**Kick-off: segment stripping portal for the casting line**

We cast concrete tunnel segments in steel moulds and need a rail-bound portal that pulls each one out and carries it along the line. Our maintenance team will build it, two a year.

**What it handles**
- Segments are 1,000 mm wide and 200 mm thick, with an outer radius of 1,750 mm over 70°. The crown is 1,045 mm above the floor.
- Each has a steel socket at the crown, its rim 12 mm down. The round bore is 113 mm and 176 mm deep. A groove, 133 mm across and 40 mm high, starts 73 mm below the rim.
- Moulds are 1,310 mm wide and 2,100 mm long, with side rims 1,059 mm high. They weigh 1.1 t and stand loose. They may be 20 mm out of place or 25 mm low.

**What it must do**
- Carry 2 t, proved at 125%.
- Break a stuck segment loose with at least 65 kN.
- Raise it 1,000 mm at 80 mm/s or faster.
- Travel at 18 m/min or faster, with a slow speed for positioning. The first track needs a 2.5 m run.
- Adjust the segment by ±40 mm across the track and ±8° fore and aft, and keep it from swinging on the move.
- Hold the load if power fails, or if any one line of the hoist breaks.
- Never release a hanging segment through one wrong switch.

**Where it works**
- Track: S24 rail at 2,400 mm centres, to match the yard.
- Hall: no higher than 5 m and no wider than 4 m, including a place for the operator, who rides along and must see the pick-up point.
- Mass: at most 8.5 t with 7 m of track.
- Supply: one floor outlet, 380 V three-phase, 25 A.
- Cement dust, slurry and wash water are everywhere below waist height.

---

## Two load cases, kept apart

Carrying is the mild case. The moving carriage and head will weigh about 1.9 t by estimate. With the 2.5 t proof load the lift must hold 4.4 t × 9.81 = 43 kN.

Stripping is the hard case. If the lift did it, the masts and rails would take 65 kN on top of the dead weight. It would not work anyway: a loose 1.1 t mould rises with the segment. So two rams push down on the mould's side rims while a pin between them holds the segment. The force closes through the head, and the lift only follows.

Each ram has a 100 mm bore and a relief setting of 4.7 MPa: 7,854 mm² × 4.7 = 37 kN, or 74 kN for the pair. The head must bear 74 kN: the jaws, nose screws and pivot shaft are worked out below, the arms, stand plates and tie not yet. The rams reach the rim with 39 mm of stroke left to break the segment free.

## Gripping a round hole

A quarter-turn hammer head cannot enter a round bore and still overlap its ledge. I use a 110 mm pin with three jaws that move out 10 mm into the groove. A 1:4 cone drives them over a 40 mm stroke. They overlap the ledge by 8 mm: 3 × 35.8 × 8 = 859 mm², so 74 kN gives 86 MPa. Cone and jaws are quenched and tempered 42CrMo4.

Disc springs push the cone home, so the pin stays locked without power. Oil at 4.5 MPa on 4,712 mm² gives 21 kN to open it, against about 13 kN of spring force. The jaws rest on the nose, which hangs on three M12 screws of class 12.9: 74,000 / (3 × 84) = 294 MPa.

The nose tapers to 60 mm, so it enters the 113 mm bore from 26 mm aside while shift and tilt float. A depth stop lands on the socket's rim and sets the jaws level with the groove.

## The head: shift, tilt and the stripping loop

The pin hangs from a cross shaft between two box arms. Half of 74 kN acts 202.5 mm from the middle of each arm block. On a 60 mm shaft that is 37,000 × 202.5 / 21,200 = 353 MPa. Tempered 42CrMo4 yields at about 650 MPa. A 50 mm shaft would see 610 MPa, so 60 mm stays, without grooves.

A 2 t segment hangs about 1.7 m below the pivot. At 10° it asks 20 kN × 1.7 × sin 10° = 5.9 kN m. A 63/28 cylinder on a 250 mm lever gives 6.8 kN m at 27 kN, which is 10.8 MPa on its smaller side.

The head rolls across the carriage on eight flanged rollers, ±50 mm. Keepers under the beams stop it from lifting. Two more cylinders press rubber-soled feet on the segment, 570 mm ahead of and behind the pin, to steady it in travel.

## Lifting from two masts

A single hoist in the middle hangs everything on one line, which the brief rules out. Direct cylinders beside the mould would put a metre of chromed rod in the slurry. So each mast holds a short cylinder with its base pin 2,150 mm up. It raises a sheave, and a 40B chain over it lifts the carriage at 2:1.

Each 80 mm cylinder carries 43 kN at 8.6 MPa, under the 12 MPa main relief. From base pin to raised sheave is 1,650 mm. Taken as bare 55 mm rod over that length, it buckles at 342 kN.

Two cross shafts with pinions in taut rack chains keep the carriage level. If one lift chain breaks, the other carries the load and these shafts pass the missing half across: 9.6 kN × 70.7 mm = 0.68 kN m each. Load-holding valves act as the brake. Lowering drives 15 × 5,027 / 2,651 = 28 L/min out of each cylinder's base port. A hose-burst valve in that port shuts at 40 L/min, when the carriage sinks at 0.27 m/s. Two sprung catches drop into the front racks when current or chain tension is lost.

## Driving both sides in step

A motor at each side could run the portal askew. One 2.2 kW brake motor with a 70:1 worm gearbox sits on top, out of the slurry. A line shaft and two chains turn both rear axles. With 315 mm wheels, 1,420 / 70 × π × 0.315 = 20 m/min, and the second motor speed serves for positioning.

Portal and load weigh about 9 t. I allow 4 kN for rolling and starting, which is 630 N m at the wheels. The motor gives 14.8 × 70 = 1,036 N m before losses, so gearbox and chains together must reach 61% efficiency. The gearbox maker's figure for 70:1 must confirm that before release, or the motor must grow. Slotted jockey brackets take up chain wear.

## Frame and pieces for two machines a year

Nothing here repays a mould or a die. Posts, beams and braces are sawn S235 hollow section, the posts 160 × 160 × 8. Plates are laser-cut, and the 40 mm head tie is plasma-cut. Pin bores that must line up are bored after welding. Shims set the wheel bearings' end float, and packings bring the guide strips to gauge, so the big weldments need no machining along their length.

The wheels and most shafts and pins are C45. Cylinder barrels are honed S355 tube. Glands and pistons of the lift, pad and ram cylinders are cast iron, and the glands guide the rods directly. Lift and pad cylinders share base, head, gland and piston. Rolling bearings, chains, motors, valves, switches and seals are bought.

## Oil, current and the operator

A 30 L/min pump at 12 MPa needs 6 kW of oil power, so its motor is 7.5 kW. The motors draw 15 A and 5 A and the control transformer about 1 A: 21 A in all. A spring reel takes up the supply cable.

Six 20 mm steel pipes run along the top of the right side and slope up to a post at the front. Hoses hang from there to the carriage in loops. The operator stands on a gangway outside the right sill and looks through a window in the mesh screen. His travel selector first sounds a horn on the rear right post, and a relay lets the portal start 2 s later.

The lock opens only with two controls, 576 mm apart, while a switch in the depth stop feels the socket. A hanging segment sinks 5 mm away from that switch. A key overrides it to open the empty pin.

## Putting it together and keeping it running

Track first, then the welded portal on its wheels. The lift cylinders go into the masts. The carriage, with its head, is lowered between them. Racks, sheaves and lift chains follow, and only then do the top beams close the masts. Drive, power unit and wiring come next, then the proof load. Glands unscrew for new seals, and the chain guards split into halves.

## Check against the brief

- **Payload 2 t, 125% proof:** the lift cylinders hold 2.5 t at 8.6 of 12 MPa; the strength of carriage, masts and frame isn't shown and must be worked out before the proof load is tested.
- **Stripping 65 kN:** to be tested; the rams give 74 kN, of which about 66 kN reaches the pin if they also bear the 0.8 t head. Seal friction can eat that last 1 kN, so the lift must bear the head while stripping, or the relief must go up and the head's sums be redone.
- **Lift 1,000 mm, moulds 25 mm low:** met; the end switches act at 1,189 mm up and 29 mm down, which leaves only 4 mm under the lowest mould, so the lower one must be set with care.
- **Lift speed 80 mm/s:** met, 99 mm/s before pump leakage.
- **Travel 18 m/min, 2.5 m run:** 20 m/min by the gearing, to be tested under load; run met as drawn, at least 2,860 mm before the end switches act; that leaves 360 mm for the trip bars, to be checked against their reach.
- **Adjustment ±40 mm, ±8°:** met, ±50 mm and ±10°.
- **Mould 20 mm out of place:** 26 mm by geometry; to be tested with the head floating.
- **Swing:** to be tested.
- **Power loss or one lost chain:** provided for; to be tested.
- **No release by one switch:** provided for by the two controls and the seat switch; the circuit is to be tested.
- **Height 5 m, width 4 m:** met, 4.49 m and 3.46 m over the gangway.
- **Mass 8.5 t:** 7.4 t with track by estimate; to be weighed.
- **Outlet 25 A:** met when running, 21 A; starting peaks are to be tested on the fuses, and if these blow the pump motor needs a soft starter.
- **Rail and view:** rail met, S24 at 2 × 1,200 = 2,400 mm centres; view to be tried by an operator.
- **Dirt:** the travel motor, valves and lift cylinders sit high. The pump and its motor, on a platform 500 mm up, the supply reel, the lower part of the cabinet, the travel switches, the lower ends of the travel chains and the sealed wheel bearings stay in the wet; to be tested. Wash water must not reach 380 V, so the pump motor, the reel's slip rings and the cabinet are sealed to IP65. The cabinet has IP65 controls and glands, tight welds and door gaskets; its roof screws are set in sealing compound and its door screws in grease. A hose test must prove it before the current is put on.

Weak spots as drawn: there is no overspeed governor, and the catches land without a buffer, so a late catch hits hard and may bend its pin. That pin must be worked out for a fall of one rack pitch, 44.45 mm, begun at 0.27 m/s, and the catches given a buffer if it yields. Each lift cylinder's base port has a hose-burst valve, since a torn hose could otherwise let the carriage gather speed before they land. The catches must be tested by lowering the proof load onto them, since a free drop could wreck them. The pin and its pivot shaft are a single load path. Carrying 2 t, the shaft sees only 353 × 20 / 74 = 95 MPa, but each stripping bends it harder, so both need crack tests at intervals set by a fatigue sum. The portal has a horn but no trip bars, so it doesn't stop for someone in its way. That need is missed, and people must be kept off the track. Trip bars at both ends of each side, gangway included, must cut the stop circuit and reach further than the portal takes to stop; the end switches must then act sooner, or the bars meet the buffers. Their reach has to be worked out from a stopping test on wet rail, and the rear right one must clear the supply cable. The model below still lacks them, and I release it only with the trip bars in, the open sums done, and the catches and the cabinet's sealing tested.

design.py (build123d, millimetres) builds the pieces and their assembly, and ends with product, the parts list, where each made piece names the folder of its shop programs. Part 1 of 6:

FILE: design.py
"""Travelling portal that strips concrete tunnel segments from their moulds: x across the track, y along it, z up."""
import math
from collections import namedtuple
from functools import cache, partial

from build123d import *


X, Y, Z = Vector(1, 0, 0), Vector(0, 1, 0), Vector(0, 0, 1)
BOTH = (-1, 1)
UP, DOWN = (Align.CENTER, Align.CENTER, Align.MIN), (Align.CENTER, Align.CENTER, Align.MAX)

# Hollow sections are (depth, width, wall), tubes (diameter, wall), plates and blocks (length, width, thickness).

# ---- Standards and fits
PORT, SPOT_FACE = 20.96, (34, 3)  # oil ports, G 1/2 to ISO 228, spot-faced to DIN 3852-2
PITCH = {5: 0.8, 6: 1, 8: 1.25, 10: 1.5, 12: 1.75, 16: 2, 18: 1, 20: 2.5, PORT: 1.814, 22: 1.5, 24: 1.5, 25: 1.5, 36: 2}
CORE = {5: 4.2, 6: 5, 8: 6.8, 10: 8.5, 12: 10.2, 16: 14, 18: 17, 20: 17.5, PORT: 19, 24: 22.5, 25: 23.5, 36: 34}
CLEAR = {5: 5.5, 6: 6.6, 8: 9, 10: 11, 12: 13.5, 16: 17.5, 20: 22, 22: 22.3, 24: 25, 25: 25.5}
WELD_NUT = (14, 6.5)  # DIN 929 M8: across flats, height
STUD_WASHER = (25, 44, 4)  # ISO 7089 M24
HEXAGON = {10: (16, 6.4), 12: (18, 7.5), 16: (24, 10), 24: (36, 21.5)}  # across flats, height
SOCKET = {5: (8.5, 4), 10: (16, 8), 12: (18, 10), 16: (24, 14), 20: (30, 17)}  # ISO 4762: head, key
BUTTON = {6: (10.5, 3.3, 4), 8: (14, 4.4, 5)}  # ISO 7380: head, height, key
CIRCLIP = {20: (19, 1.2, 1.3, 2.6), 30: (28.6, 1.5, 1.6, 3.5), 40: (37.5, 1.75, 1.85, 4.4), 50: (47, 2, 2.15, 5.1), 65: (62, 2.5, 2.65, 6.3), 80: (76.5, 2.5, 2.65, 7.4)}  # DIN 471: groove, ring, slot, width
Key = namedtuple("Key", "w h length in_shaft in_hub")  # DIN 6885 A
DRIVE_KEY, PINION_KEY = Key(18, 11, 70, 7, 4.4), Key(14, 9, 56, 5.5, 3.8)
Chain = namedtuple("Chain", "pitch roller inside over_inner plate height pin width")  # ISO 606
LIFT_CHAIN = Chain(63.5, 39.4, 38.1, 55.8, 8, 53, 22.9, 83)  # 40B-1
RACK_CHAIN = Chain(44.45, 27.9, 31, 46.6, 6, 37, 15.9, 65)  # 28B-1
TRAVEL_CHAIN = Chain(38.1, 25.4, 25.4, 37.9, 5, 33.4, 14.6, 53.4)  # 24B-1
RUN, SLIP, TIGHT, FLOAT, WELD_GAP = 0.1, 0.05, 0.09, 0.5, 0.2  # running, sliding and press fits; end float; play in a welded seat

# ---- Track; here 7 m stand on sole plates between end stops
RAIL_X = 1200
RAIL_H, RAIL_HEAD, RAIL_FOOT, RAIL_WEB = 115, 53, 90, 10  # S24 to DIN 5901
SOLE_PLATE, SOLE_PLATES, SOLE_PITCH = (200, 140, 25), 9, 860
RAIL_TOP = SOLE_PLATE[2] + RAIL_H
TRAVEL = (-900, 2400)
BUFFER_D, BUFFER_H, BUFFER_STUD, BUFFER_Z = 100, 60, 41, 410
STOP_BASE, STOP_PLATE, STOP_RIB = (200, 300, 25), (140, 450, 20), (250, 340, 20)
STRIKER, STRIKER_X, STRIKER_RAMP, BRAKING = (280, 255, 25), 828, (50, 30), 220  # the end switches ride up this far before the buffers

# ---- Sills
SILL_IN, SILL_OUT, SILL_Y, SILL_LOW, SILL_TOP = 880, 1290, 1835, 320, 500
SILL_X, SILL_W = (SILL_IN + SILL_OUT) / 2, SILL_OUT - SILL_IN
DECK_T, SILL_T, SILL_END_T, SILL_FLOOR_T, SILL_INSIDE = 12, 10, 15, 6, 380
DECK_LOW = SILL_TOP - DECK_T
WHEEL_Y, HORN_HALF, HORN_LOW, HORN_CORNER, WHEEL_BOX_LOW, WHEEL_PLATE_T = 1260, 180, 195, 35, 270, 20
WEB_Y = WHEEL_Y - HORN_HALF
SWEEP, SWEEP_LOW = (430, 180, 8), 155
CHAIN_SLOT, CHAIN_SLOT_Y, REAR_RIB_Y = (80, 440), 1175, 940
TRACK_Y, TRACK_HALF = sum(TRAVEL) / 2, (TRAVEL[1] - TRAVEL[0]) / 2 + SILL_Y + SILL_END_T + BUFFER_H
TREAD, TREAD_L, TREAD_AT = (230, 28, 3), 1190, (1005, -905)

# ---- Wheels
WHEEL_D, FLANGE_D, TREAD_W, WHEEL_W, WHEEL_HUB = 315, 350, 60, 90, (120, 100)
WHEEL_Z = RAIL_TOP + WHEEL_D / 2
AXLE_D, AXLE_COLLAR = 65, 75
WHEEL_BEARING, JOURNAL_D = (60, 110, 34), 60.03  # BS2-2212, on m6
HOUSING_FLANGE, HOUSING_SPIGOT, HOUSING_FLOOR, HOUSING_PCD = (190, 12), (135, 37), 13, 162
HOUSING_SHIM = 1.5  # picked from 0 to 3 to suit the welded sill, so that the axle keeps its end float
WHEEL_SPAN = SILL_INSIDE + 2 * (WHEEL_PLATE_T + HOUSING_SHIM)
AXLE_L, KEY_FLOOR = WHEEL_SPAN + 2 * (HOUSING_FLANGE[1] - HOUSING_FLOOR) - FLOAT, AXLE_D / 2 - DRIVE_KEY.in_shaft

# ---- Portal
FRAME_X, FRAME_Y, RING_TOP = 1290, 1700, 3390
POST, CROSS_BEAM, SIDE_BEAM, TOP_BEAM = (160, 160, 8), (180, 160, 6), (180, 80, 6), (180, 120, 6)
POST_X, POST_Y = FRAME_X - POST[0] / 2, FRAME_Y - POST[1] / 2
CLEAR_X, CLEAR_Y = FRAME_X - POST[0], FRAME_Y - POST[1]
RING_Z, RING_LOW, SIDE_X = RING_TOP - SIDE_BEAM[0] / 2, RING_TOP - SIDE_BEAM[0], FRAME_X - SIDE_BEAM[1] / 2
CAP_T, LAP_T, GUSSET_T = 8, 8, 10
BRACE, BRACE_ANGLE, APEX_BEAM, APEX_Y, APEX_TOP = (160, 80, 6), 39, (210, 80, 6), 390, 4440
BRACE_Z = APEX_TOP - BRACE[0] / 2 / math.cos(math.radians(BRACE_ANGLE))
CORNER_PLATE = [(-10, -5), (-325, -5), (-325, -225), (-222, -328), (-10, -328)]  # from the ring's outer corner
KNEE_PLATE = [(-10, -415), (-200, -415), (-410, -200), (-410, 135), (-310, 225), (-10, -10)]
APEX_PLATE = [(15, -5), (385, -5), (600, -180), (510, -300), (380, -215), (15, -215)]  # from the apex
FOOT_GUSSET, TOE_GUSSET, MAST_GUSSET, GUSSET_NOSE, GUSSET_SPREAD = (160, 145), (100, 140), (75, 150), 15, 62
LUG, LUG_HOLE, LUG_Y = (60, 120, 20), 30, 1100
LUG_Z = RING_LOW - LUG[1] + LUG[0] / 2
GUARD_RAIL, GUARD_RAIL_X, GUARD_RAIL_Z, RAIL_END_Y = (30, 30, 3), 1265, (925, 1335), 190

# ---- Masts
MAST_X, COLUMN_Y, MAST_TOP = 1075, 175, 4450
COLUMN_WEB, COLUMN_FLANGE, GUIDE = (250, 10), (10, 120), (150, 120, 6)
MAST_IN, MAST_OUT = MAST_X - COLUMN_WEB[0] / 2 - COLUMN_FLANGE[0], MAST_X + COLUMN_WEB[0] / 2 + COLUMN_FLANGE[0]
WELL_Y, GAP_Y, GUIDE_Y = COLUMN_Y - COLUMN_WEB[1] / 2, COLUMN_Y - COLUMN_FLANGE[1] / 2, COLUMN_Y + COLUMN_WEB[1] / 2 + GUIDE[1]
GUIDE_IN = MAST_X - GUIDE[0] / 2
STRIP, STRIP_X, STRIP_Z = (40, 8), 1030, (1260, 4220)
PACKING_T = 2  # picked from 0 to 4, so that the strips are straight and to gauge on the welded masts
MAST_CAP = (260, 610, 25)
TIE_Z, BRIDGE = 1850, (2 * GAP_Y, 160, 15)
RACK_X, RACK_BELOW, RACK_LINKS = 1110, 26, 71
RACK_Y = GUIDE_Y + RACK_CHAIN.height / 2
RACK_LUG, RACK_TENSIONER, RACK_BLOCK, RACK_EYE, RACK_TAKE_UP = (45, 40, 65), (45, 35, 80), (45, 40, 20), 20, 10

# ---- Cylinders
Bore = namedtuple("Bore", "bore rod tube")
SMALL, LARGE = Bore(80, 55, 100), Bore(100, 70, 120)
LIFT, UNDERRUN, PAD_STROKE, RAM_STROKE = 1200, 40, 380, 200  # the lift goes on below the pick-up height, for a mould that stands low
LIFT_STROKE = (LIFT + UNDERRUN) / 2
BASE_BACK, BASE_L, BASE_SPIGOT, BASE_PORT, RAM_BASE_L, OIL_WAY = 40, 60, 10, 38, 50, 12
HEAD_WALL, HEAD_SOCKET, HEAD_L, HEAD_PORT, GLAND_L, GLAND_NOSE = 5, 15, 85, 20, 95, 35
PISTON_L, PISTON_SEAT, PISTON_WEB, SEAL_DEPTH, PISTON_SEAL_W = 50, 5, 24, 7.5, 12
ROD_SEAL_AT, ROD_SEAL_DEPTH, ROD_SEAL_W, WIPER_AT, WIPER, O_RING_AT, O_CORD, O_GROOVE = 60, 5, 10, 85, (4, 5), 42, 3.55, (3, 4.8)
PISTON_RING, PISTON_GROOVE = 30, (2.7, 4.8)  # the O-ring that seals the rod screw's hole lies in a closed groove, since oil presses it from either side
SQUEEZE = 0.13  # of a seal's section
SEAL_LEAD, PORT_RELIEF = (3, 5), 25  # a seal is led over each edge by a cone (on the diameter, long), and past the port by a relief
ROD_STUD, ROD_TAP = (36, 36), (20, 40)
PIN_D, BRACKET, BRACKET_R = 30, (130, 95, 20), 45
CLEVIS = SMALL.tube + 2 + 2 * BRACKET[2]
ROD_FROM = BASE_L + BASE_SPIGOT + PISTON_L - PISTON_SEAT  # from the base pin to the rod's inner end, closed

# ---- Lift
SHEAVE_Z, SHEAVE_R, SHEAVE_W, SHEAVE_HUB = 3200, 150, 36, 130  # sheave
SHEAVE_BEARING = (50, 80, 40)
CROSSHEAD, CROSSHEAD_TOP, CHEEK = (120, 320, 25), 3040, (120, 20)
SHOE, SHOE_SCREWS = (COLUMN_WEB[0] - 2 * FLOAT, 50, 20), 80
SHEAVE_GRIP, SHOE_Y = SHEAVE_BEARING[2] + 2 + 2 * CHEEK[1], WELL_Y - FLOAT - SHOE[1] / 2
LIFT_PIN_Z, SEAT_BEAM = 2150, (120, 160, 10)
OUTER_RUN, INNER_RUN = 33, 7  # links that never reach the sheave; the 19 that run over it are among the cables
ANCHOR_HEAD, ANCHOR_EYE, ANCHOR_SHANK, ANCHOR_UP = (55, 60), 25, (24, 160), 110
STOOL_TOP, STOOL_HEAD, STOOL_T = 910, (80, 120, 25), 15

# ---- Carriage
CAR_X, CAR_Y, CAR_LOW, CAR_TOP = 1015, 640, 1740, 1990
CAR_H, CAR_Z = CAR_TOP - CAR_LOW, (CAR_TOP + CAR_LOW) / 2
GIRDER_W, GIRDER_WEB_T, GIRDER_FLANGE_T = 140, 8, 10
GIRDER_Y, BAY_Y = CAR_Y - GIRDER_W / 2, CAR_Y - GIRDER_W
GIRDER_INSIDE = GIRDER_W - 2 * GIRDER_WEB_T
UPRIGHT, LOWER_UPRIGHT, UPRIGHT_L, UPRIGHT_X = (140, 140, 6), (140, 140, 8), 560, 915
UPRIGHT_PLATE = [(740, 0), (980, 0), (980, 225), (825, 225), (740, 55)]
UPRIGHT_FLANGE, UPRIGHT_FLANGE_X = (300, 155, 10), 880
FLANGE_LOW = CAR_LOW - UPRIGHT_FLANGE[2]
HATCH, HATCH_SCREWS, HATCH_Z = (136, 320, 3), (72, 266), 1343
STRINGER, STRINGER_X = (CAR_H, 50, 6), (275, 865)
RAIL_BEAM, RAIL_BEAM_Y = (CAR_H, 80, 5), 165
HEAD_RAIL, HEAD_RAIL_Y, HEAD_RAIL_X = (10, 50), 160, (250, 890)
ANCHOR_PLATE, ANCHOR_RIB_Y = (85, 220, 25), 50
CAR_END = STRINGER_X[1] + STRINGER[1] / 2
ROLLER_D, ROLLER_W, ROLLER_BUSH = 160, 40, (50, 55, 40)
ROLLER_PLAY, SIDE_PLAY = 0.5, 1  # a side, as set by the strips' packings and the side rollers' eccentrics
ROLLER_Y, LOWER_Z, UPPER_Z = GUIDE_Y + PACKING_T + STRIP[1] + ROLLER_PLAY + ROLLER_D / 2, 1360, 2400
BOX_IN, BOX_OUT, BOX_H, BOX_T, BOX_CORNER = 905, 1190, 300, 15, (118, 80)
BOX_W, BOX_Y = BOX_OUT - BOX_IN, BAY_Y - BOX_T
WALL_T, WALL_X, WALL_BACK = 20, (915, 1061), 325
BOX_LID, BOX_COVER, BOX_COVER_Y, COVER_SCREW_Z = (BOX_W, 155, 6), (250, 4), 378, (-35, 115)
SIDE_ROLLER, SIDE_BLOCK, SIDE_ROLLER_UP = (62, 29, 50), (93, 76, 25), 110  # KRE 62; the blocks are welded on to suit the standing masts
ECCENTRIC, THROW, SIDE_THREAD = (28, 22), 1, 25  # the stud's collar, its throw, and the threaded length
SIDE_ROLLER_X = GUIDE_IN - SIDE_PLAY - SIDE_ROLLER[0] / 2
CROSS_TUBE, CROSS_TUBE_X, CROSS_PIN_X, DOWEL_D = (80, 15), 845, 790, 16
STUB_D, STUB_IN, TUBE_PLAY = 50, 740, 0.3  # the play of a shaft's end in drawn tube
PINION_TEETH, PINION_R, PINION_W, PINION_HUB, BACKLASH = 10, 84, 28, (80, 77), 0.35
PINION_PITCH_R = PINION_TEETH * RACK_CHAIN.pitch / (2 * math.pi)
OVAL, OVAL_BOLTS, OVAL_HUB, OVAL_RING = (197, 115, 16), 157, 40, (62.5, 19, 51.6)  # UCFL210
CATCH, CATCH_HUB, CATCH_TAIL, CATCH_OPEN, CATCH_SWING = (87, 35, 25), 80, 60, 20, 25
SOLENOID, SOLENOID_X, SOLENOID_Z, PLUNGER_D, PLUNGER_PIN = (50, 90, 62), 1135, 1455, 16, 12
PLUNGER_Y = ROLLER_Y + CATCH_TAIL * math.cos(math.radians(CATCH_SWING / 2))
PLUNGER_DROP = 2 * CATCH_TAIL * math.sin(math.radians(CATCH_SWING / 2))

# ---- Steadying pads
PAD_PIN_Z, PAD_COVER, PAD_COVER_H, HOSE_HOLE = CAR_TOP + BRACKET[1], (130, 130, 5), 300, 50
PAD_GRIP, PAD_GUSSET_Y = PAD_COVER[0] + 2 + 2 * BRACKET[2], 535
PAD_ROD_Z, FOOT_PIN_Z, FOOT_EYE = 1470, 1390, (60, 120)
FOOT_CHEEK, FOOT_CHEEK_R, FOOT_GAP = (270, 100, 20), 65, 62
FOOT_PLATE, SOLE_T, FOOT_RIB, FOOT_RIB_Y, FOOT_BOSS = (200, 280, 15), 10, (48, 115), 55, (76, 20)
FOOT_OFFSET, FOOT_TILT = 30, 17  # the sole lies outward of the pin, so that the foot hangs at nearly the segment's slope

# ---- Head
SHIFT, TILT, LOCK = 50, 10, 40  # strokes
RAM_X, RAM_PIN_Z, RAM_PIN_D, RAM_Z = 615, 2505, 80, 1950
RAM_OUT = {"left": 160, "right": 65}
RAM_SHOWS, RAM_CAP, EYE_BAR = 30, (105, 285), (116, 25, 58)  # eye bar
STAND_W, STAND_R, STAND_T, STAND_GAP, STAND_LOW = 340, 120, 20, 180, 1590
STAND_Y = STAND_GAP / 2 + STAND_T
STAND_FLOOR, STAND_WEB, STAND_WEB_AT, STAND_WEB_LEAN, STAND_BOSS = (440, 220, 20), (360, 10), (135, 2300), 6, (130, 70)
RAM_GRIP = STAND_GAP + 2 * STAND_BOSS[1]
STAND_RIB = (380, 70, 10)
KEEPER, KEEPER_SCREWS = (200, 40, 40), 140
KEEPER_Z = CAR_LOW - 2 * FLOAT - KEEPER[1] / 2
TROLLEY_D, TROLLEY_FLANGE, TROLLEY_W, TROLLEY_BASE, TROLLEY_BUSH = 100, (116, 10), 70, 240, (40, 44, 40)
TROLLEY_X, TROLLEY_Y = (RAM_X - TROLLEY_BASE / 2, RAM_X + TROLLEY_BASE / 2), STAND_Y + FLOAT + TROLLEY_W
TROLLEY_Z = CAR_TOP + HEAD_RAIL[0] + TROLLEY_D / 2
TROLLEY_COLLAR = (70, HEAD_RAIL_Y - HEAD_RAIL[1] / 2 - 2 * FLOAT - TROLLEY_FLANGE[1] - STAND_Y)
TROLLEY_SPIGOT, TROLLEY_STUD = (30, 16), (24, 36)  # the roller pin's seat in the stand plate, and its threaded end
PIVOT_Z, PIVOT_D, PIVOT_L, PIVOT_COLLAR = 2550, 60, 580, (90, 20)  # collars to DIN 705 A
ARM, ARM_X, ARM_BLOCK_L, ARM_MITRE = (120, 180, 10), (210, 592), 80, 50  # the arm reaches over the ram's pin between the stand plates
TIE_TOP, TIE_T, TIE_WINDOW = 2120, 40, (190, 300, 30)  # the tilt cylinder stands on the tie and bends it
TIE_PLATE = [(540, -90), (410, -90), (170, -230), (-170, -230), (-410, -90), (-540, -90), (-540, 90), (-410, 90), (-170, 325), (170, 325), (410, 90), (540, 90)]
HANGER_W, HANGER_T, HANGER_GAP, HANGER_R, HANGER_NECK, LEVER, LEVER_R = 80, 20, 100, 70, (100, 90), (250, 40), 35
YOKE, HUB, PIVOT_BUSH, BUSH_FLANGE = (160, 100, 50), (100, 140), (70, 45), (85, 5)
NIPPLE_STUD, NIPPLE_HEXAGON = (6, 5.5), (7, 3)  # grease nipple to DIN 71412 A
Actuator = namedtuple("Actuator", "bore rod tube stroke closed pin eye eye_w neck base piston")
TILT_CYLINDER = Actuator(63, 28, 75, 100, 325, 30, 60, 35, 34, 28, 50)
SHIFT_CYLINDER = Actuator(40, 25, 50, 100, 275, 20, 40, 25, 24, 18, 32)
SHIFT_Y, SHIFT_LUG, SHIFT_GAP = 260, (44, 45, 15), 27
SHIFT_Z, SHIFT_GRIP, SHIFT_ROD_X = CAR_TOP + SHIFT_LUG[1], SHIFT_GAP + 2 * SHIFT_LUG[2], STRINGER_X[0] - SHIFT_CYLINDER.closed - SHIFT
TILT_PIN_Z = TIE_TOP + BRACKET[1]

# ---- Pin
POT_BLOCK, POT, POT_TOP, VENT = (100, 100, 60), (80, 8), 1850, 6
PIN_FLANGE, PIN_PCD = (160, 25), 125  # six M16 on a circle of 125
LOCK_LOW, LOCK_TOP, LOCK_PORT_Z, LOCK_GUIDE, DRAW_SEAL, RETAINER, RETAINER_PILOT = 1420, 1555, 1452, 11, (28, 5), (84, 8), 7
LOCK_FLOOR = LOCK_TOP - LOCK - PISTON_L
DISC, DISCS = (63, 31, 3.5), 74  # DIN 2093 A 63
MANDREL_D, MANDREL_TOP, MANDREL_STUD = 30, 1925, (16, 25)
STEM, STEM_LOW, STEM_TOP = (70, 20), 1030, 1412
COLLAR, COLLAR_Z, BAND, BAND_Z = (95, 25), 1060, (80, 55), 1290
JAW, JAW_LOW = (36, 30), 925
JAW_HOUSING_D, DEPTH_STOP, SEAT_Z = 110, (160, 12), 1033  # the depth stop lands on the socket's rim
DRAW_D, DRAW_STUD = 20, (12, 20)
CONE_D, CONE_TAIL, CONE_TOP, CONE_TAPER, RAMP_R = 60, (50, 30), 980, 4, 21.5  # its three flats lie RAMP_R from the axis at the foot of the locked jaws
RAMP, JAW_TRAVEL = math.degrees(math.atan(1 / CONE_TAPER)), LOCK / CONE_TAPER
DOVETAIL, DOVETAIL_PLAY = (16, 4, 60), 0.2  # wide, deep, flank angle
NOSE, NOSE_TIP, NOSE_PCD, NOSE_SEAT, NOSE_SINK, NOSE_DRAIN = 22, (60, 43), 85, 16, 20, 12
SENSOR, SENSOR_Y, SENSOR_BACK = (18, 50), 66, 2

# ---- Travel drive
CHAIN_X, SPROCKET_TEETH, SPROCKET_W, SPROCKET_HUB, TRAVEL_LINKS = 1090, 15, 24, (149.5, 75), 182
SPROCKET_R = TRAVEL_CHAIN.pitch / 2 / math.sin(math.pi / SPROCKET_TEETH)
SPROCKET_KEY_X = CHAIN_X + TRAVEL_CHAIN.over_inner // 2 - SPROCKET_HUB[1] / 2
SET_SCREW_X, SET_SCREW_L, RING_SCREW, WASHER = 1050, 10, 6.5, (17, 30, 3)
DRIVE_BEAM_Y, BEARER, BEARER_X, PILLOW_X, PAD, PAD_BOLTS = 980, (160, 80, 6), 160, 960, (260, 70, 25), 184
PILLOW, PILLOW_H, PILLOW_BODY, PILLOW_RING = (241, 70, 25), 69.8, (136, 45), (75.6, 25.4, 65.1)  # UCP212
PAD_TOP, SHIM_T = RING_Z + BEARER[0] / 2 + PAD[2], 3  # shims of 0 to 6 set the chains' slack
SHAFT_Z = PAD_TOP + SHIM_T + PILLOW_H
SHAFT_D, DRIVE_TUBE, DRIVE_TUBE_X, SHAFT_LAP = 60, (80, 10), (130, 900), 100
RATIO, WORM_UP, REDUCER, REDUCER_LID = 70, 125, (220, 320, 400), (260, 350, 15)
MOTOR_D, MOTOR_L, MOTOR_Y, FINS, ROTOR, BRAKE = 350, 420, 1440, 32, (170, 220), (148, 55)
GUARD, GUARD_AT, GUARD_Z, GUARD_FOOT_T, GUARD_LAP, GUARD_SCREWS = (335, 640, 2), (1115, 1170), (860, 2605), 5, 40, 440
CLEAT, CLEAT_Z = (20, 40, 20), (850, 1700)
CLEAT_X = GUARD[1] / 2 - GUARD[2] - CLEAT[0] / 2
JOCKEY_D, JOCKEY_HUB, JOCKEY_STUD, JOCKEY_OUT = 100, 60, (24, 55), 45
JOCKEY_UP, JOCKEY_AHEAD, JOCKEY_SLOT, JOCKEY_BRACKET = 275, 60, (20, 240), (300, 115, 20)  # from the axle; the slot takes up two links of chain

# ---- Hose post, pipes and overhead grids
HOSE_POST, HOSE_POST_TOP = (100, 120, 5), 4420
HOSE_POST_Y = -FRAME_Y + HOSE_POST[1] / 2 + 10
PIPE, PIPES, PIPE_PITCH, PIPE_BEND, PIPE_SLOPE = (20, 2), 6, 28, 50, 32
PIPE_X, PIPE_Y, PIPE_TOP = (72, 1312), (-1465, -1678, -210), 4395
PIPE_CRANK, UNION, UNION_NUT = 75, (30, 26), (36, 24)  # every other pipe ends bent aside at 45 degrees, for a spanner on its unions
PIPE_DROP = (PIPE_X[1] - PIPE_X[0]) * math.tan(math.radians(PIPE_SLOPE))
PIPES_Z = PIPE_TOP - (PIPES - 1) * PIPE_PITCH / 2
COMB, COMB_SCREWS, CLAMP_T, POST_COMB_Y = (32, 210, 15), 186, 6, -1595
STANCHION, STANCHION_H, STANCHION_Y = (50, 50, 4), 270, (-720, -330)
STRAP, STRAP_BACK_T, STRAP_SCREWS = (25, 175, CLAMP_T), 10, 151
TWIN_CLAMP, TWIN_CLAMP_AT, TWIN_PITCH = (30, 100, 40), (560, 3272), 56
GRID_POST, GRID_POST_X, GRID_CAP, GRID_PCD, GRID_BAR = (70, 4), (605, 1040), 140, 110, 16
GRID_X, GRID_PITCH, GRID_BARS, GRID_Y = 570, (130, 220), 6, (250, 1635)
GRID_LOW = MAST_TOP + MAST_CAP[2] - GRID_BAR

# ---- Screen and cabinet
SCREEN_RAIL, SCREEN_LOW, SCREEN_TOP, SCREEN_BAR, SCREEN_END_Y = (80, 80, 4), 1665, 2285, 20, 285
MESH_PITCH, MESH_WIRE = 25, 3
WINDOW, WINDOW_OPENING, WINDOW_AT = (550, 170, 3), (430, 70), (-750, 1865)
WINDOW_HOLE, WINDOW_HOLES = 8, [(450, 135), (0, 135), (520, 50)]
CABINET, CABINET_T, CABINET_LIP, CABINET_END_T = (240, 870, 885), 3, 30, 4  # deep, high, long
CABINET_X, CABINET_Y, CABINET_Z, CABINET_FEET = 1130, -1088, 1085, 700
NAME_PLATE, NAME_PLATE_AT = (210, 110, 1), (-1070, 1445)
TOP_STRIP, TOP_STRIP_AT, TOP_SCREWS = (780, 50, 3), 110, [95 * k - 332.5 for k in range(8)]
PANEL, PANEL_BAR, LIP_BAR = (760, 700, 5), 20, (700, 50, 6)
DOOR, DOOR_AT, DOOR_GAP, DOOR_SEAL, DOOR_SCREWS = (400, 700), (205, -55), 4, (20, 6), (-280, 0, 280)
HINGE, HINGE_PIN, HINGES = (14, 80), (8, 29), 500  # both halves are welded on before the gasket goes in, and the door is then lowered onto its pins
HINGE_OUT = (DOOR[0] + HINGE[0]) / 2
PANEL_FACE = CABINET_T + PANEL_BAR + PANEL[2]
EAR, EAR_T, DEVICE_L = 14, 5, 50  # fixing ears of the electrical parts; depth of those in the cover
CONTACTOR, OVERLOAD, TRANSFORMER, FUSES, RELAYS, TERMINALS = (60, 110, 100), (60, 80, 90), (130, 120, 110), (160, 90, 70), (240, 80, 80), (280, 50, 45)
CONTACTOR_AT = [(x, 70) for x in (-295, -190, -85, 85, 190, 295)]
OVERLOAD_AT, TRANSFORMER_AT, FUSES_AT = [(-190, -70), (190, -70), (295, -70)], [(-298, -185)], [(-270, 210), (130, 210), (-120, -185)]
RELAYS_AT, TERMINALS_AT = [(205, -185)], [(205, -300), (-205, -300)]
SELECTOR_AT, STOP_BUTTON_AT, ISOLATOR_AT = [(48 * k, 370) for k in range(-3, 7) if k], [(365, 370)], [(-365, 365)]
RELEASE_AT, KEY_SWITCH_AT, LAMP_AT = [(-288, 370)], [(-240, 370)], [(-192, 370)]
CONTROLS_AT = SELECTOR_AT + STOP_BUTTON_AT + RELEASE_AT + KEY_SWITCH_AT + LAMP_AT
EARTH_AT, DOOR_EARTH, EARTH_STUD = (-310, -70), 145, 25  # on the panel and on each door
GLAND_AT = [(170, 60 * k - 360) for k in range(8)]

# ---- The operator's gangway, from which he sees the pin through the screen's window
GANGWAY_X, GANGWAY_Y, GANGWAY_TOP, GANGWAY_T = (1375, 2105), (-1650, 0), 350, 6
GANGWAY_BRACKET, GANGWAY_NECK, GANGWAY_POST = (810, 150, 10), 75, (60, 15, 1070)
HAND_RAIL, HAND_RAIL_Z, KNEE_RAIL, KNEE_RAIL_Z, TOE_PLATE = (40, 3), 1380, 20, (675, 1020), (160, 4)
RAILING_X, RAILING_L = GANGWAY_X[1] - GANGWAY_POST[0] / 2, GANGWAY_Y[1] - GANGWAY_Y[0] - 2 * GANGWAY_POST[1]

# ---- Supply reel
REEL_Z, REEL_PAD, REEL_BOLTS, REEL_FLANGE_T, REEL_HUB, REEL_SHAFT = 900, (130, 130, 20), 100, 12, (80, 90), 40
REEL, REEL_CORE, SUPPLY, FEED_BOX = (400, 130), 230, 16, (160, 160, 90)
REEL_X, REEL_R, FEED_Y = FRAME_X + REEL_PAD[2] + REEL_HUB[1] + REEL[1] / 2, (REEL_CORE + SUPPLY) / 2, 5200

# ---- Power unit and switches, mostly
PLATFORM, PLATFORM_Y, OUTRIGGER, OUTRIGGER_Y = (370, 1060, DECK_T), 560, (80, 80, 5), (150, 970)
POWER_X = FRAME_X + PLATFORM[0] / 2
PUMP_MOTOR, PUMP_MOTOR_H, PUMP_MOTOR_Y, PUMP_FEET, PUMP_FOOT_Y, PUMP_FOOT_T = (258, 425), 132, 400, (216, 178), 178, 16  # IEC 132M, B34 with the face FT215
PUMP_ROTOR, PUMP_SHAFT, PUMP_KEY, COUPLING, MOTOR_WASHER = (130, 150), (38, 80), Key(10, 8, 63, 5, 3.3), (80, 110), (10.5, 20, 2)
BELL, BELL_FLANGE, BELL_PCD, PUMP = (180, 150), (250, 18), 215, (150, 130)
TANK, TANK_T, TANK_LOW, TANK_LID_T, TANK_LEGS = (900, 550, 330), 4, 900, 8, (280, 820)
TANK_TOP, TANK_RIM, TANK_GASKET, LID_SCREWS, BAFFLE, BAFFLE_Y = (TANK[2] + 2 * TANK_T, TANK[0]), (10, 30), (3, 2.5), 6, (350, 40), -200  # the gasket free and squeezed
LID_LOW = TANK[1] + TANK_RIM[0] + TANK_GASKET[1]
FILTER, FILTER_Y, FILLER, FILLER_Y, SUCTION_Y, DRAIN_Y, DRAIN_D = (110, 150), -300, (70, 60), 300, -100, 340, 20
SHELF, SHELF_AT, VALVE_BANK, VALVE_SCREWS = (240, 620, 10), (1370, -740), (130, 520, 110), (100, 560)
HEAD_VALVES, HEAD_VALVE_SCREWS, HEAD_VALVES_AT = (130, 230, 80), (0, 270), (-250, 20)
MANIFOLD, MANIFOLD_X, JUNCTION_AT = (190, 80, 70), 295, (420, 1900)
VALVE_X, VALVE_FOOT = 1400, 30
HOLDING_VALVE, HOLDING_SCREWS, HOLDING_Y, CARTRIDGE = (110, 150, 65), 124, 50, 35
PRESSURE_SWITCH, PRESSURE_SWITCH_UP = (27, 50), 40
STOP_STATION, STOP_STATION_AT = (40, 90, 45), (1235, 1550)
SIGNAL_HORN_UP = 300  # above the rear right stop station, in a case of the same size
HOSE, LINE, PILOT = 18, 16, 14
HOSE_EYE, HOSE_EYE_HOLE, GROMMET = (100, 65, 6), 76, (64, 82, 3)
HOSE_EYE_Z, CROSS_EYES_X, DRIVE_EYES_X, SIDE_EYE_Y = RING_LOW - HOSE_EYE[1], (850, 300), (900, 0, -900), -750
CLIP, CLIP_Y, CLIP_Z = (20, 12), 222, (850, 1200, 1550, 1850, 2350, 2750, 3100)  # for the switch cables on the left mast
SWITCH, SWITCH_PIVOT, SWITCH_LEVER, SWITCH_ROLLER = (40, 90, 30), 30, 70, 18
SWITCH_PAD = (SWITCH[0] + 2 * EAR + 10, SWITCH[1])
SWITCH_ANGLE, SWITCH_SWING = 30, 70  # the levers trip at 20 degrees
SWITCH_OVER = SWITCH_LEVER * math.sin(math.radians(SWITCH_ANGLE))
TRAVEL_SWITCH_Y, TRAVEL_SWITCH_Z, LIFT_SWITCH_Y = 400, 340, 166
TRAVEL_PAD_T = 25  # sets the travel switches off the sill, so that the wheel housings pass their strikers
LIFT_SWITCH_Z = CAR_TOP - UNDERRUN - ANCHOR_PLATE[2] - SWITCH_ROLLER / 2 + SWITCH_OVER, CAR_TOP + LIFT + SWITCH_ROLLER / 2 - SWITCH_OVER
HEIGHT_SWITCH_AT, HEIGHT_CAM, HEIGHT_CAM_Y = (-185, 2930), (12, 30, 350), -130  # tripped from a lift of 885 to the top
LOCK_SWITCH_Y, LOCK_SWITCH_PRESSED = 73, 18  # the mandrel trips it 2.5 above home
LOCK_LEVER_DIP = math.degrees(math.asin(LOCK / 2 / SWITCH_LEVER))

# ---- The work
SEGMENT_R, SEGMENT_T, SEGMENT_W, SEGMENT_ANGLE, CROWN_Z = 1750, 200, 1000, 35, 1045
SOCKET_D, SOCKET_GROOVE, SOCKET_PLAY, SOCKET_DEPTH = 113, 133, 5, 176  # the cast-in steel socket, and its room above and below the jaws
SOCKET_RIM, SOCKET_BODY, SOCKET_ANCHOR = (168, 12), (150, 156), (240, 15)
MOULD, MOULD_LOW, MOULD_RIM, MOULD_RIBS = (1310, 2100), 440, 14, 8
MOULD_BOLTS, MOULD_BOLT_Z, MOULD_SLEEVE, MOULD_SLEEVES, MOULD_SLEEVE_Z = 260, 480, (56, 76, 20), 600, 580


# ======== Sections, cutters and families of pieces

def polar(radius, degrees):
    return Vector(radius, 0).rotate(Axis.Z, degrees)


def box_section(w, h, wall):
    with BuildSketch() as section:
        RectangleRounded(w, h, 1.5 * wall)
        RectangleRounded(w - 2 * wall, h - 2 * wall, 0.5 * wall, mode=Mode.SUBTRACT)
    return section.sketch


def ring_section(outside, inside):
    with BuildSketch() as section:
        Circle(outside / 2)
        Circle(inside / 2, mode=Mode.SUBTRACT)
    return section.sketch


def contour(start, runs, leads, way):
    """(radius, z) along runs of (diameter, length) or (diameter, diameter, length), with a lead-in chamfer at each end."""
    points, z = [], start
    for run in runs:
        for point in ((run[0] / 2, z), (run[-2] / 2, z + run[-1])):
            if not points or math.dist(point, points[-1]) > 1e-6:
                points.append(point)
        z += run[-1]
    if leads[0]:
        points[:1] = [(points[0][0] + way * leads[0], start), (points[0][0], start + leads[0])]
    if leads[1]:
        points[-1:] = [(points[-1][0], z - leads[1]), (points[-1][0] + way * leads[1], z)]
    return points


def shaft(start, *runs, leads=(1, 1)):
    return contour(start, runs, leads, -1)


def bore(start, *runs, leads=(1, 1)):
    return contour(start, runs, leads, 1)


def half_section(outside, *bores):
    """The face that is revolved about z."""
    with BuildSketch(Plane.XZ) as section:
        for line in (outside, *bores):
            Polygon((0, line[0][1]), *line, (0, line[-1][1]), align=None, mode=Mode.ADD if line is outside else Mode.SUBTRACT)
    return section.sketch


def drilling(d, depth):
    """A drilled hole with its point, from z = 0 down."""
    with BuildPart() as hole:
        with BuildSketch(Plane.XZ):
            Polygon((0, 0), (0, -depth - 0.3 * d), (d / 2, -depth), (d / 2, 0), align=None)
        revolve(axis=Axis.Z)
    return hole.part


def tapping(d, depth, drilled=None):
    """A blind tapped hole, from z = 0 down."""
    with BuildPart() as hole:
        add(drilling(CORE[d], drilled or depth + 3 * PITCH[d]))
        Cylinder(d / 2, depth, align=DOWN)
    return hole.part


def keyseat(key, shaft_d, z):
    """The pocket for a key, on the +x side of a shaft along z."""
    with BuildPart() as pocket:
        with BuildSketch(Plane((shaft_d / 2 - key.in_shaft, 0, z), Z, X)):
            SlotOverall(key.length, key.w)
        extrude(amount=key.h)
    return pocket.part


def keyway(key, shaft_d):
    with BuildPart() as slot:
        Box(shaft_d / 2 + key.in_hub, key.w, 4 * key.length, align=(Align.MIN, Align.CENTER, Align.CENTER))
    return slot.part


def lug_outline(base, height, radius, offset=0):
    """A lug that stands on y = -height, its base to one side by the offset, with a round top about the origin."""
    corners = [Vector(offset + way * base / 2, -height) for way in BOTH]
    left, right = (polar(radius, math.degrees(math.atan2(p.Y, p.X) + way * math.acos(radius / p.length))) for p, way in zip(corners, BOTH))
    with BuildSketch() as outline:
        with BuildLine():
            Polyline(left, *corners, right)
            ThreePointArc(right, (0, radius), left)
        make_face()
    return outline.sketch


def folded_section(points, thickness):
    """Sheet along an outside line that turns left at each corner, bent to an inside radius of 1.5 thicknesses."""
    line = [Vector(p) for p in points]
    normals = [Z.cross(b - a).normalized() * thickness for a, b in zip(line, line[1:])]
    inside = [p + shift for p, shift in zip(line, [normals[0], *(a + b for a, b in zip(normals, normals[1:])), normals[-1]])]
    with BuildSketch() as section:
        Polygon(*line, *inside[::-1], align=None)
        for corners, radius in ((inside, 1.5 * thickness), (line, 2.5 * thickness)):
            fillet([v for v in section.vertices() if any((Vector(v) - p).length < 1e-6 for p in corners[1:-1])], radius)
    return section.sketch


def box_beam(section, length):
    with BuildPart() as beam:
        extrude(box_section(*section), amount=length)
    return beam.part


def tube(section, length):
    with BuildPart() as pipe:
        extrude(ring_section(section[0], section[0] - 2 * section[1]), amount=length)
    return pipe.part


def flat_bar(w, h, length):
    with BuildPart() as bar:
        Box(w, h, length, align=UP)
    return bar.part


def round_bar(d, length):
    with BuildPart() as bar:
        Cylinder(d / 2, length, align=UP)
    return bar.part


def plate(length, width, thickness, *holes):
    """A rectangular plate about its middle; holes are (diameter, places)."""
    with BuildPart() as piece:
        Box(length, width, thickness)
        for d, places in holes:
            with Locations(*places):
                Hole(d / 2)
    return piece.part


def round_plate(d, thickness, *holes):
    with BuildPart() as piece:
        Cylinder(d / 2, thickness)
        for hole, places in holes:
            with Locations(*places):
                Hole(hole / 2)
    return piece.part


def frame_plate(length, width, thickness, border, *holes):
    with BuildPart() as piece:
        add(plate(length, width, thickness, *holes))
        with BuildSketch():
            RectangleRounded(length - 2 * border, width - 2 * border, 10)
        extrude(amount=thickness, both=True, mode=Mode.SUBTRACT)
    return piece.part


def shaped_plate(outline, thickness):
    with BuildPart() as piece:
        with BuildSketch():
            Polygon(*outline, align=None)
        extrude(amount=thickness / 2, both=True)
    return piece.part


def gusset(base, height, thickness=GUSSET_T):
    return shaped_plate([(0, 0), (base, 0), (base, GUSSET_NOSE), (GUSSET_NOSE, height), (0, height)], thickness)


def lug(base, height, thickness, radius, hole, offset=0):
    with BuildPart() as piece:
        extrude(lug_outline(base, height, radius, offset), amount=thickness / 2, both=True)
        Hole(hole / 2)
    return piece.part


def sleeve(outside, inside, length, lead=1):
    with BuildPart() as piece:
        revolve(half_section(shaft(0, (outside, length), leads=(lead, lead)), bore(0, (inside, length), leads=(lead, lead))), Axis.Z)
    return piece.part


def spacer(pin, length):
    return sleeve(pin + 10, pin + FLOAT, length, 0.5)


def headed_pin(d, grip, head=6, tail=8):
    """The head bears on z = 0; the circlip's groove lies beyond the grip."""
    groove, _, slot, _ = CIRCLIP[d]
    with BuildPart() as pin:
        revolve(half_section(shaft(-head, (d + 10, head), (d - SLIP, grip + FLOAT), (groove, slot), (d - SLIP, tail))), Axis.Z)
    return pin.part


def stud_runs(d, length, pitch):
    """A threaded end that leaves a shoulder, with its relief."""
    return (d - 1.5 * pitch, 2.5 * pitch), (d, length - 2.5 * pitch)


def seal_lead(d):
    """The cone at a rod's end, over which its seal goes on."""
    return d, d - SEAL_LEAD[0], SEAL_LEAD[1]


def grid(across, along):
    return [(a * across / 2, b * along / 2) for b in ((-1, 1) if along else (0,)) for a in ((-1, 1) if across else (0,))]


def circle(diameter, count, first=0):
    return [polar(diameter / 2, first + 360 * k / count) for k in range(count)]


# ======== Track

def make_sole_plate():
    return plate(*SOLE_PLATE, (CLEAR[20], grid(SOLE_PLATE[0] - 60, 0)))


def make_stop_base():
    return plate(*STOP_BASE, (CLEAR[20], grid(STOP_BASE[0] - 60, STOP_BASE[1] - 160)))


def make_stop_plate():
    return plate(*STOP_PLATE, (16, [(0, BUFFER_Z - STOP_BASE[2] - STOP_PLATE[1] / 2)]))


def make_stop_rib():
    return gusset(*STOP_RIB)


def make_striker():
    length, height, thickness = STRIKER
    return shaped_plate([(0, 0), (length, 0), (length, height), (STRIKER_RAMP[0], height), (0, height - STRIKER_RAMP[1])], thickness)


# ======== Sills and wheels

def make_sill_web():
    return plate(2 * WEB_Y, DECK_LOW - SILL_LOW, SILL_T)


def make_sill_floor():
    return plate(2 * WEB_Y, SILL_INSIDE, SILL_FLOOR_T)


def make_sill_rib():
    return plate(SILL_INSIDE, DECK_LOW - SILL_LOW - SILL_FLOOR_T, SILL_T, (HOSE_HOLE, [(0, 0)]))


def make_wheel_plate():
    top, low, box, end = DECK_LOW - WHEEL_Z, HORN_LOW - WHEEL_Z, WHEEL_BOX_LOW - WHEEL_Z, SILL_Y - WHEEL_Y
    with BuildPart() as piece:
        with BuildSketch():
            Polygon((-HORN_HALF, top), (-HORN_HALF, low), (HORN_HALF, low), (HORN_HALF, box), (end, box), (end, top), align=None)
            chamfer(vertices().group_by(Axis.Y)[0], HORN_CORNER)
        extrude(amount=WHEEL_PLATE_T / 2, both=True)
        Hole(HOUSING_SPIGOT[0] / 2)
        with Locations(*circle(HOUSING_PCD, 4, 45)):
            Hole(12 / 2)
    return piece.part


def make_front_deck():
    return plate(SILL_Y, SILL_W, DECK_T)


def make_rear_deck():
    with BuildPart() as deck:
        with BuildSketch():
            Rectangle(SILL_Y, SILL_W)
            with Locations((CHAIN_SLOT_Y - SILL_Y / 2, CHAIN_X - SILL_X)):
                RectangleRounded(CHAIN_SLOT[1], CHAIN_SLOT[0], DECK_T, mode=Mode.SUBTRACT)
        extrude(amount=DECK_T / 2, both=True)
    return deck.part


def make_sill_end():
    return plate(SILL_INSIDE + 2 * WHEEL_PLATE_T, SILL_TOP - SILL_LOW, SILL_END_T)


def make_rail_sweep():
    return plate(*SWEEP)


def make_tread_plate():
    w, h, t = TREAD
    with BuildPart() as tread:
        extrude(folded_section([(-w / 2, h), (-w / 2, 0), (w / 2, 0), (w / 2, h)], t), amount=TREAD_L / 2, both=True)
    return tread.part


def make_wheel():
    hub, flange = (WHEEL_HUB[0], (WHEEL_HUB[1] - WHEEL_W) / 2), (FLANGE_D, (WHEEL_W - TREAD_W) / 2 - 5)
    rim = [hub, (FLANGE_D - 6, FLANGE_D, 3), flange, (FLANGE_D, WHEEL_D, 2), (WHEEL_D, TREAD_W), (WHEEL_D, FLANGE_D, 2), flange, (FLANGE_D, FLANGE_D - 6, 3), hub]
    with BuildPart() as wheel:
        revolve(half_section(shaft(-WHEEL_HUB[1] / 2, *rim), bore(-WHEEL_HUB[1] / 2, (AXLE_D, WHEEL_HUB[1]))), Axis.Z)
        add(keyway(DRIVE_KEY, AXLE_D), mode=Mode.SUBTRACT)
    return wheel.part


def make_axle():
    journal = (JOURNAL_D, WHEEL_BEARING[2])
    shoulder, wheel = AXLE_L / 2 - journal[1], RAIL_X - SILL_X
    groove, _, slot, _ = CIRCLIP[AXLE_D]
    with BuildPart() as axle:
        revolve(half_section(shaft(-AXLE_L / 2, journal, (AXLE_D - SLIP, shoulder + wheel - WHEEL_HUB[1] / 2 - slot), (groove, slot), (AXLE_D - SLIP, WHEEL_HUB[1]),
                                   (AXLE_COLLAR, shoulder - wheel - WHEEL_HUB[1] / 2), journal)), Axis.Z)
        for z in (wheel, SPROCKET_KEY_X - SILL_X):
            add(keyseat(DRIVE_KEY, AXLE_D, z), mode=Mode.SUBTRACT)
    return axle.part


def make_bearing_housing():
    floor = HOUSING_FLOOR - HOUSING_FLANGE[1]
    with BuildPart() as housing:
        revolve(half_section(shaft(-HOUSING_FLANGE[1], HOUSING_FLANGE, (HOUSING_SPIGOT[0] - SLIP, HOUSING_SPIGOT[1])),
                             bore(floor - 3, (WHEEL_BEARING[1] - 12, 3), (WHEEL_BEARING[1], HOUSING_SPIGOT[1] - floor), leads=(0, 1))), Axis.Z)
        with Locations(*circle(HOUSING_PCD, 4, 45)):
            Hole(CLEAR[12] / 2)
    return housing.part


def make_housing_shim():
    return round_plate(HOUSING_FLANGE[0], HOUSING_SHIM, (HOUSING_SPIGOT[0] + 1, [(0, 0)]), (CLEAR[12], circle(HOUSING_PCD, 4, 45)))


# ======== Portal

def make_post():
    return box_beam(POST, RING_TOP - CAP_T - SILL_TOP)


def make_post_cap():
    return plate(POST[0], POST[1], CAP_T, (10, [(-POST[0] / 4, 0)]))


def make_cross_beam():
    return box_beam(CROSS_BEAM, 2 * CLEAR_X)


def make_side_beam():
    return box_beam(SIDE_BEAM, CLEAR_Y - GAP_Y)


def make_bridge_plate():
    return plate(*BRIDGE)


def make_tie_stub():
    return box_beam(SIDE_BEAM, COLUMN_FLANGE[1])


def make_tie_bridge():
    return plate(*BRIDGE, (10, [(HOLDING_Y, y) for _, y in grid(0, HOLDING_SCREWS)]))


def make_apex_beam():
    return box_beam(APEX_BEAM, 2 * APEX_Y)


def brace_length():
    """Along the middle line, from the plumb cut at the apex to the level cut on the ring beam."""
    return (BRACE_Z - RING_TOP) / math.sin(math.radians(BRACE_ANGLE))

def make_brace():
    with BuildPart() as brace:
        extrude(Pos(0, 0, -BRACE[0]) * box_section(*BRACE), amount=brace_length() + 2 * BRACE[0])
        split(bisect_by=Plane((0, 0, 0), z_dir=Z.rotate(Axis.Y, BRACE_ANGLE)), keep=Keep.TOP)
        split(bisect_by=Plane((0, 0, brace_length()), z_dir=Z.rotate(Axis.Y, BRACE_ANGLE - 90)), keep=Keep.BOTTOM)
    return brace.part


def make_corner_plate():
    return shaped_plate(CORNER_PLATE, LAP_T)


def make_knee_plate():
    return shaped_plate(KNEE_PLATE, LAP_T)


def make_apex_plate():
    return shaped_plate(APEX_PLATE, LAP_T)


def make_foot_gusset():
    return gusset(*FOOT_GUSSET)


def make_toe_gusset():
    return gusset(*TOE_GUSSET)


def make_mast_gusset():
    return gusset(*MAST_GUSSET)


def make_lifting_lug():
    return lug(LUG[0], LUG[1] - LUG[0] / 2, LUG[2], LUG[0] / 2, LUG_HOLE)


def make_guard_rail():
    return box_beam(GUARD_RAIL, CLEAR_Y - RAIL_END_Y)


def make_guard_rail_return():
    return box_beam(GUARD_RAIL, GUARD_RAIL_X - GUARD_RAIL[0] / 2 - MAST_OUT)


# ======== Masts

def make_column_web():
    return flat_bar(*COLUMN_WEB, MAST_TOP - SILL_TOP)


def make_outer_flange():
    return flat_bar(*COLUMN_FLANGE, MAST_TOP - SILL_TOP)


def make_inner_flange():
    return flat_bar(*COLUMN_FLANGE, MAST_TOP - TOP_BEAM[0] - SILL_TOP)


def make_switch_pad():
    return plate(*SWITCH_PAD, CAP_T, (5, grid(SWITCH[0] + EAR, 0)))


def make_travel_switch_pad():
    with BuildPart() as pad:
        Box(*SWITCH_PAD, TRAVEL_PAD_T)
        with Locations(*[(x, y, TRAVEL_PAD_T / 2) for x, y in grid(SWITCH[0] + EAR, 0)]):
            add(tapping(5, 10), mode=Mode.SUBTRACT)
    return pad.part


def make_guide():
    return box_beam(GUIDE, MAST_TOP - SILL_TOP)


def make_guide_strip():
    return flat_bar(*STRIP, STRIP_Z[1] - STRIP_Z[0])


def make_strip_packing():
    return plate(STRIP_Z[1] - STRIP_Z[0], STRIP[0], PACKING_T)


def rack_end(size):
    """A block for the pin of a rack's connecting link: the pin lies along x, and z points away from the rack."""
    wide, high, long = size
    with BuildPart() as block:
        with Locations((0, max(0, high - RACK_CHAIN.height) / 2, -RACK_EYE)):
            Box(wide, high, long, align=UP)
        with Locations(Plane.YZ):
            Hole((RACK_CHAIN.pin + RUN) / 2)
    return block.part


def make_rack_lug():
    return rack_end(RACK_LUG)


def make_rack_tensioner():
    with BuildPart() as block:
        add(rack_end(RACK_TENSIONER))
        with Locations((0, 0, RACK_TENSIONER[2] - RACK_EYE)):
            add(tapping(12, 34), mode=Mode.SUBTRACT)
    return block.part


def make_rack_block():
    return plate(*RACK_BLOCK, (CLEAR[12], [(0, (RACK_CHAIN.height - RACK_BLOCK[1]) / 2)]))


def make_top_beam():
    return box_beam(TOP_BEAM, 2 * GUIDE_IN)


def make_mast_cap():
    return plate(*MAST_CAP)


def make_seat_beam():
    return box_beam(SEAT_BEAM, 2 * WELL_Y)


# ======== Cylinders: z runs from the base pin toward the rod, the ports face +x

def barrel_length(stroke):
    return BASE_SPIGOT + PISTON_L + stroke


def cylinder_base(size, back):
    with BuildPart() as base:
        revolve(half_section(shaft(-back, (size.tube, back + BASE_L), (size.bore - WELD_GAP, BASE_SPIGOT))), Axis.Z)
        with Locations(Plane((size.tube / 2 - SPOT_FACE[1], 0, BASE_PORT), z_dir=X)):
            add(tapping(PORT, 15, size.tube / 2 + OIL_WAY / 2), mode=Mode.SUBTRACT)
            Cylinder(SPOT_FACE[0] / 2, 2 * SPOT_FACE[1], align=UP, mode=Mode.SUBTRACT)
        with Locations((0, 0, BASE_L + BASE_SPIGOT)):
            Cylinder(OIL_WAY / 2, BASE_L + BASE_SPIGOT - BASE_PORT, align=DOWN, mode=Mode.SUBTRACT)
    return base.part


def cylinder_head(size):
    thread, wide, lead = size.bore + 10, size.bore + SEAL_LEAD[0], SEAL_LEAD[1]  # M90 x 2 or M110 x 2
    relief = (size.bore, HEAD_PORT - PORT_RELIEF / 2 - lead), (size.bore, wide, lead), (wide, PORT_RELIEF), (wide, size.bore, lead)
    land = (size.bore, HEAD_L - 30 - HEAD_PORT - PORT_RELIEF / 2 - 2 * lead)
    with BuildPart() as head:
        revolve(half_section(shaft(-HEAD_SOCKET, (size.tube + 2 * HEAD_WALL, HEAD_SOCKET + HEAD_L)),
                             bore(-HEAD_SOCKET, (size.tube + WELD_GAP, HEAD_SOCKET), *relief, land, (size.bore, wide, lead), (thread + 1, 6), (thread, 24))), Axis.Z)
        with Locations(Plane((0, 0, HEAD_PORT), z_dir=X)):
            Cylinder(PORT / 2, size.tube, align=UP, mode=Mode.SUBTRACT)
            with Locations((0, 0, size.tube / 2 + HEAD_WALL - SPOT_FACE[1])):
                Cylinder(SPOT_FACE[0] / 2, 2 * SPOT_FACE[1], align=UP, mode=Mode.SUBTRACT)
    return head.part


def gland(size):
    thread, land, guide = size.bore + 10, size.bore - RUN, size.rod + RUN
    outside = shaft(0, (size.bore - 12, GLAND_NOSE), (land - 2, land, 2), (land, O_RING_AT - GLAND_NOSE - 2), (size.bore - 2 * O_GROOVE[0], O_GROOVE[1]),
                    (land, HEAD_L - 28 - O_RING_AT - O_GROOVE[1]), (thread - 3, thread, 1.5), (thread, 21.5), (thread - 3, 5), (size.tube + 4, GLAND_L - HEAD_L))
    inside = bore(0, (guide, ROD_SEAL_AT), (size.rod + 2 * ROD_SEAL_DEPTH, ROD_SEAL_W + FLOAT), (guide, WIPER_AT - ROD_SEAL_AT - ROD_SEAL_W - FLOAT),
                  (size.rod + 2 * WIPER[0], WIPER[1]), (guide, GLAND_L - WIPER_AT - WIPER[1]))
    with BuildPart() as piece:
        revolve(half_section(outside, inside), Axis.Z)
        with Locations(*[p + Z * GLAND_L for p in circle(size.bore, 2, 90)]):  # for a pin spanner
            add(drilling(8, 6), mode=Mode.SUBTRACT)
    return piece.part


def piston_outside(size):
    land = (size.bore - 2 * RUN, (PISTON_L - PISTON_SEAL_W) / 2)
    return shaft(0, land, (size.bore - 2 * SEAL_DEPTH, PISTON_SEAL_W), land)


def piston(size):
    with BuildPart() as piece:
        revolve(half_section(piston_outside(size), bore(0, (SOCKET[20][0] + 3, PISTON_L - PISTON_WEB - PISTON_SEAT), (CLEAR[20], PISTON_WEB), (size.rod + RUN, PISTON_SEAT))), Axis.Z)
        with BuildSketch(Plane.XY.offset(PISTON_L - PISTON_SEAT)):
            Circle(PISTON_RING / 2 + PISTON_GROOVE[1])
            Circle(PISTON_RING / 2, mode=Mode.SUBTRACT)
        extrude(amount=-PISTON_GROOVE[0], mode=Mode.SUBTRACT)
    return piece.part


def studded_rod(size, length):
    with BuildPart() as rod:
        revolve(half_section(shaft(0, (size.rod, length - SEAL_LEAD[1]), seal_lead(size.rod), *stud_runs(*ROD_STUD, PITCH[ROD_STUD[0]]), leads=(2, 1.5))), Axis.Z)
        with Locations(Plane((0, 0, 0), z_dir=-Z)):
            add(tapping(*ROD_TAP), mode=Mode.SUBTRACT)
    return rod.part


def make_cylinder_base():
    with BuildPart() as base:
        add(cylinder_base(SMALL, BASE_BACK))
        with Locations(Plane.XZ):
            Hole(PIN_D / 2)
    return base.part


def make_cylinder_head():
    return cylinder_head(SMALL)


def make_cylinder_gland():
    return gland(SMALL)


def make_piston():
    return piston(SMALL)


def make_lift_barrel():
    return tube((SMALL.tube, (SMALL.tube - SMALL.bore) / 2), barrel_length(LIFT_STROKE))


def make_pad_barrel():
    return tube((SMALL.tube, (SMALL.tube - SMALL.bore) / 2), barrel_length(PAD_STROKE))


def make_lift_rod():
    length = CROSSHEAD_TOP - CROSSHEAD[2] - LIFT_PIN_Z - UNDERRUN / 2 - ROD_FROM
    with BuildPart() as rod:  # hard-chromed bar, f7; its ends are ground square, as seats for the piston's O-ring and the crosshead
        revolve(half_section(shaft(0, (SMALL.rod, length - SEAL_LEAD[1]), seal_lead(SMALL.rod), leads=(0, 0))), Axis.Z)
        with Locations(Plane((0, 0, 0), z_dir=-Z), Plane((0, 0, length), z_dir=Z)):
            add(tapping(*ROD_TAP), mode=Mode.SUBTRACT)
    return rod.part


def make_pad_rod():
    return studded_rod(SMALL, PAD_PIN_Z - ROD_FROM - PAD_ROD_Z)


def make_ram_base():
    return cylinder_base(LARGE, RAM_BASE_L - BASE_L)


def make_ram_barrel():
    return tube((LARGE.tube, (LARGE.tube - LARGE.bore) / 2), barrel_length(RAM_STROKE))


def make_ram_head():
    return cylinder_head(LARGE)


def make_ram_gland():
    return gland(LARGE)


def make_ram_piston():
    return piston(LARGE)


def ram_rod_length():
    return BASE_L + barrel_length(RAM_STROKE) + GLAND_L + RAM_SHOWS - ROD_FROM


def make_ram_rod():
    return studded_rod(LARGE, ram_rod_length())


def make_ram_cap():
    d, length = RAM_CAP
    with BuildPart() as cap:
        revolve(half_section(shaft(-length, (d - 30, 15), (d - 30, d, 30), (d, length - 70), (d - 25, 25), leads=(3, 1))), Axis.Z)
        Cylinder(CORE[ROD_STUD[0]] / 2, ROD_STUD[1] + 12, align=DOWN, mode=Mode.SUBTRACT)
        Cylinder(ROD_STUD[0] / 2, ROD_STUD[1] + 4, align=DOWN, mode=Mode.SUBTRACT)
    return cap.part


def make_eye_bar():
    return lug(EYE_BAR[0], RAM_PIN_Z - RAM_Z + BASE_L - RAM_BASE_L, EYE_BAR[1], EYE_BAR[2], RAM_PIN_D)


def make_pin_bracket():
    return lug(*BRACKET, BRACKET_R, PIN_D)


def make_cylinder_pin():
    return headed_pin(PIN_D, CLEVIS)


def make_pad_pin():
    return headed_pin(PIN_D, PAD_GRIP)


def make_ram_pin():
    return headed_pin(RAM_PIN_D, RAM_GRIP, head=10, tail=22)


# ======== Lift

def make_crosshead():
    return plate(*CROSSHEAD, (CLEAR[20], [(0, 0)]), (10, grid(SHOE_SCREWS, 2 * SHOE_Y)))


def make_crosshead_cheek():
    return lug(CHEEK[0], SHEAVE_Z - CROSSHEAD_TOP, CHEEK[1], CHEEK[0] / 2 - 5, SHEAVE_BEARING[0])


def make_crosshead_shoe():
    return plate(*SHOE, (CLEAR[10], grid(SHOE_SCREWS, 0)))


def make_sheave():
    tread, width = 2 * SHEAVE_R - LIFT_CHAIN.roller, SHEAVE_BEARING[2]
    hub = (SHEAVE_HUB, (width - SHEAVE_W) / 2)
    with BuildPart() as sheave:
        revolve(half_section(shaft(-width / 2, hub, (tread - 6, tread, 3), (tread, SHEAVE_W - 6), (tread, tread - 6, 3), hub), bore(-width / 2, (SHEAVE_BEARING[1] - 0.02, width))), Axis.Z)  # N7
    return sheave.part
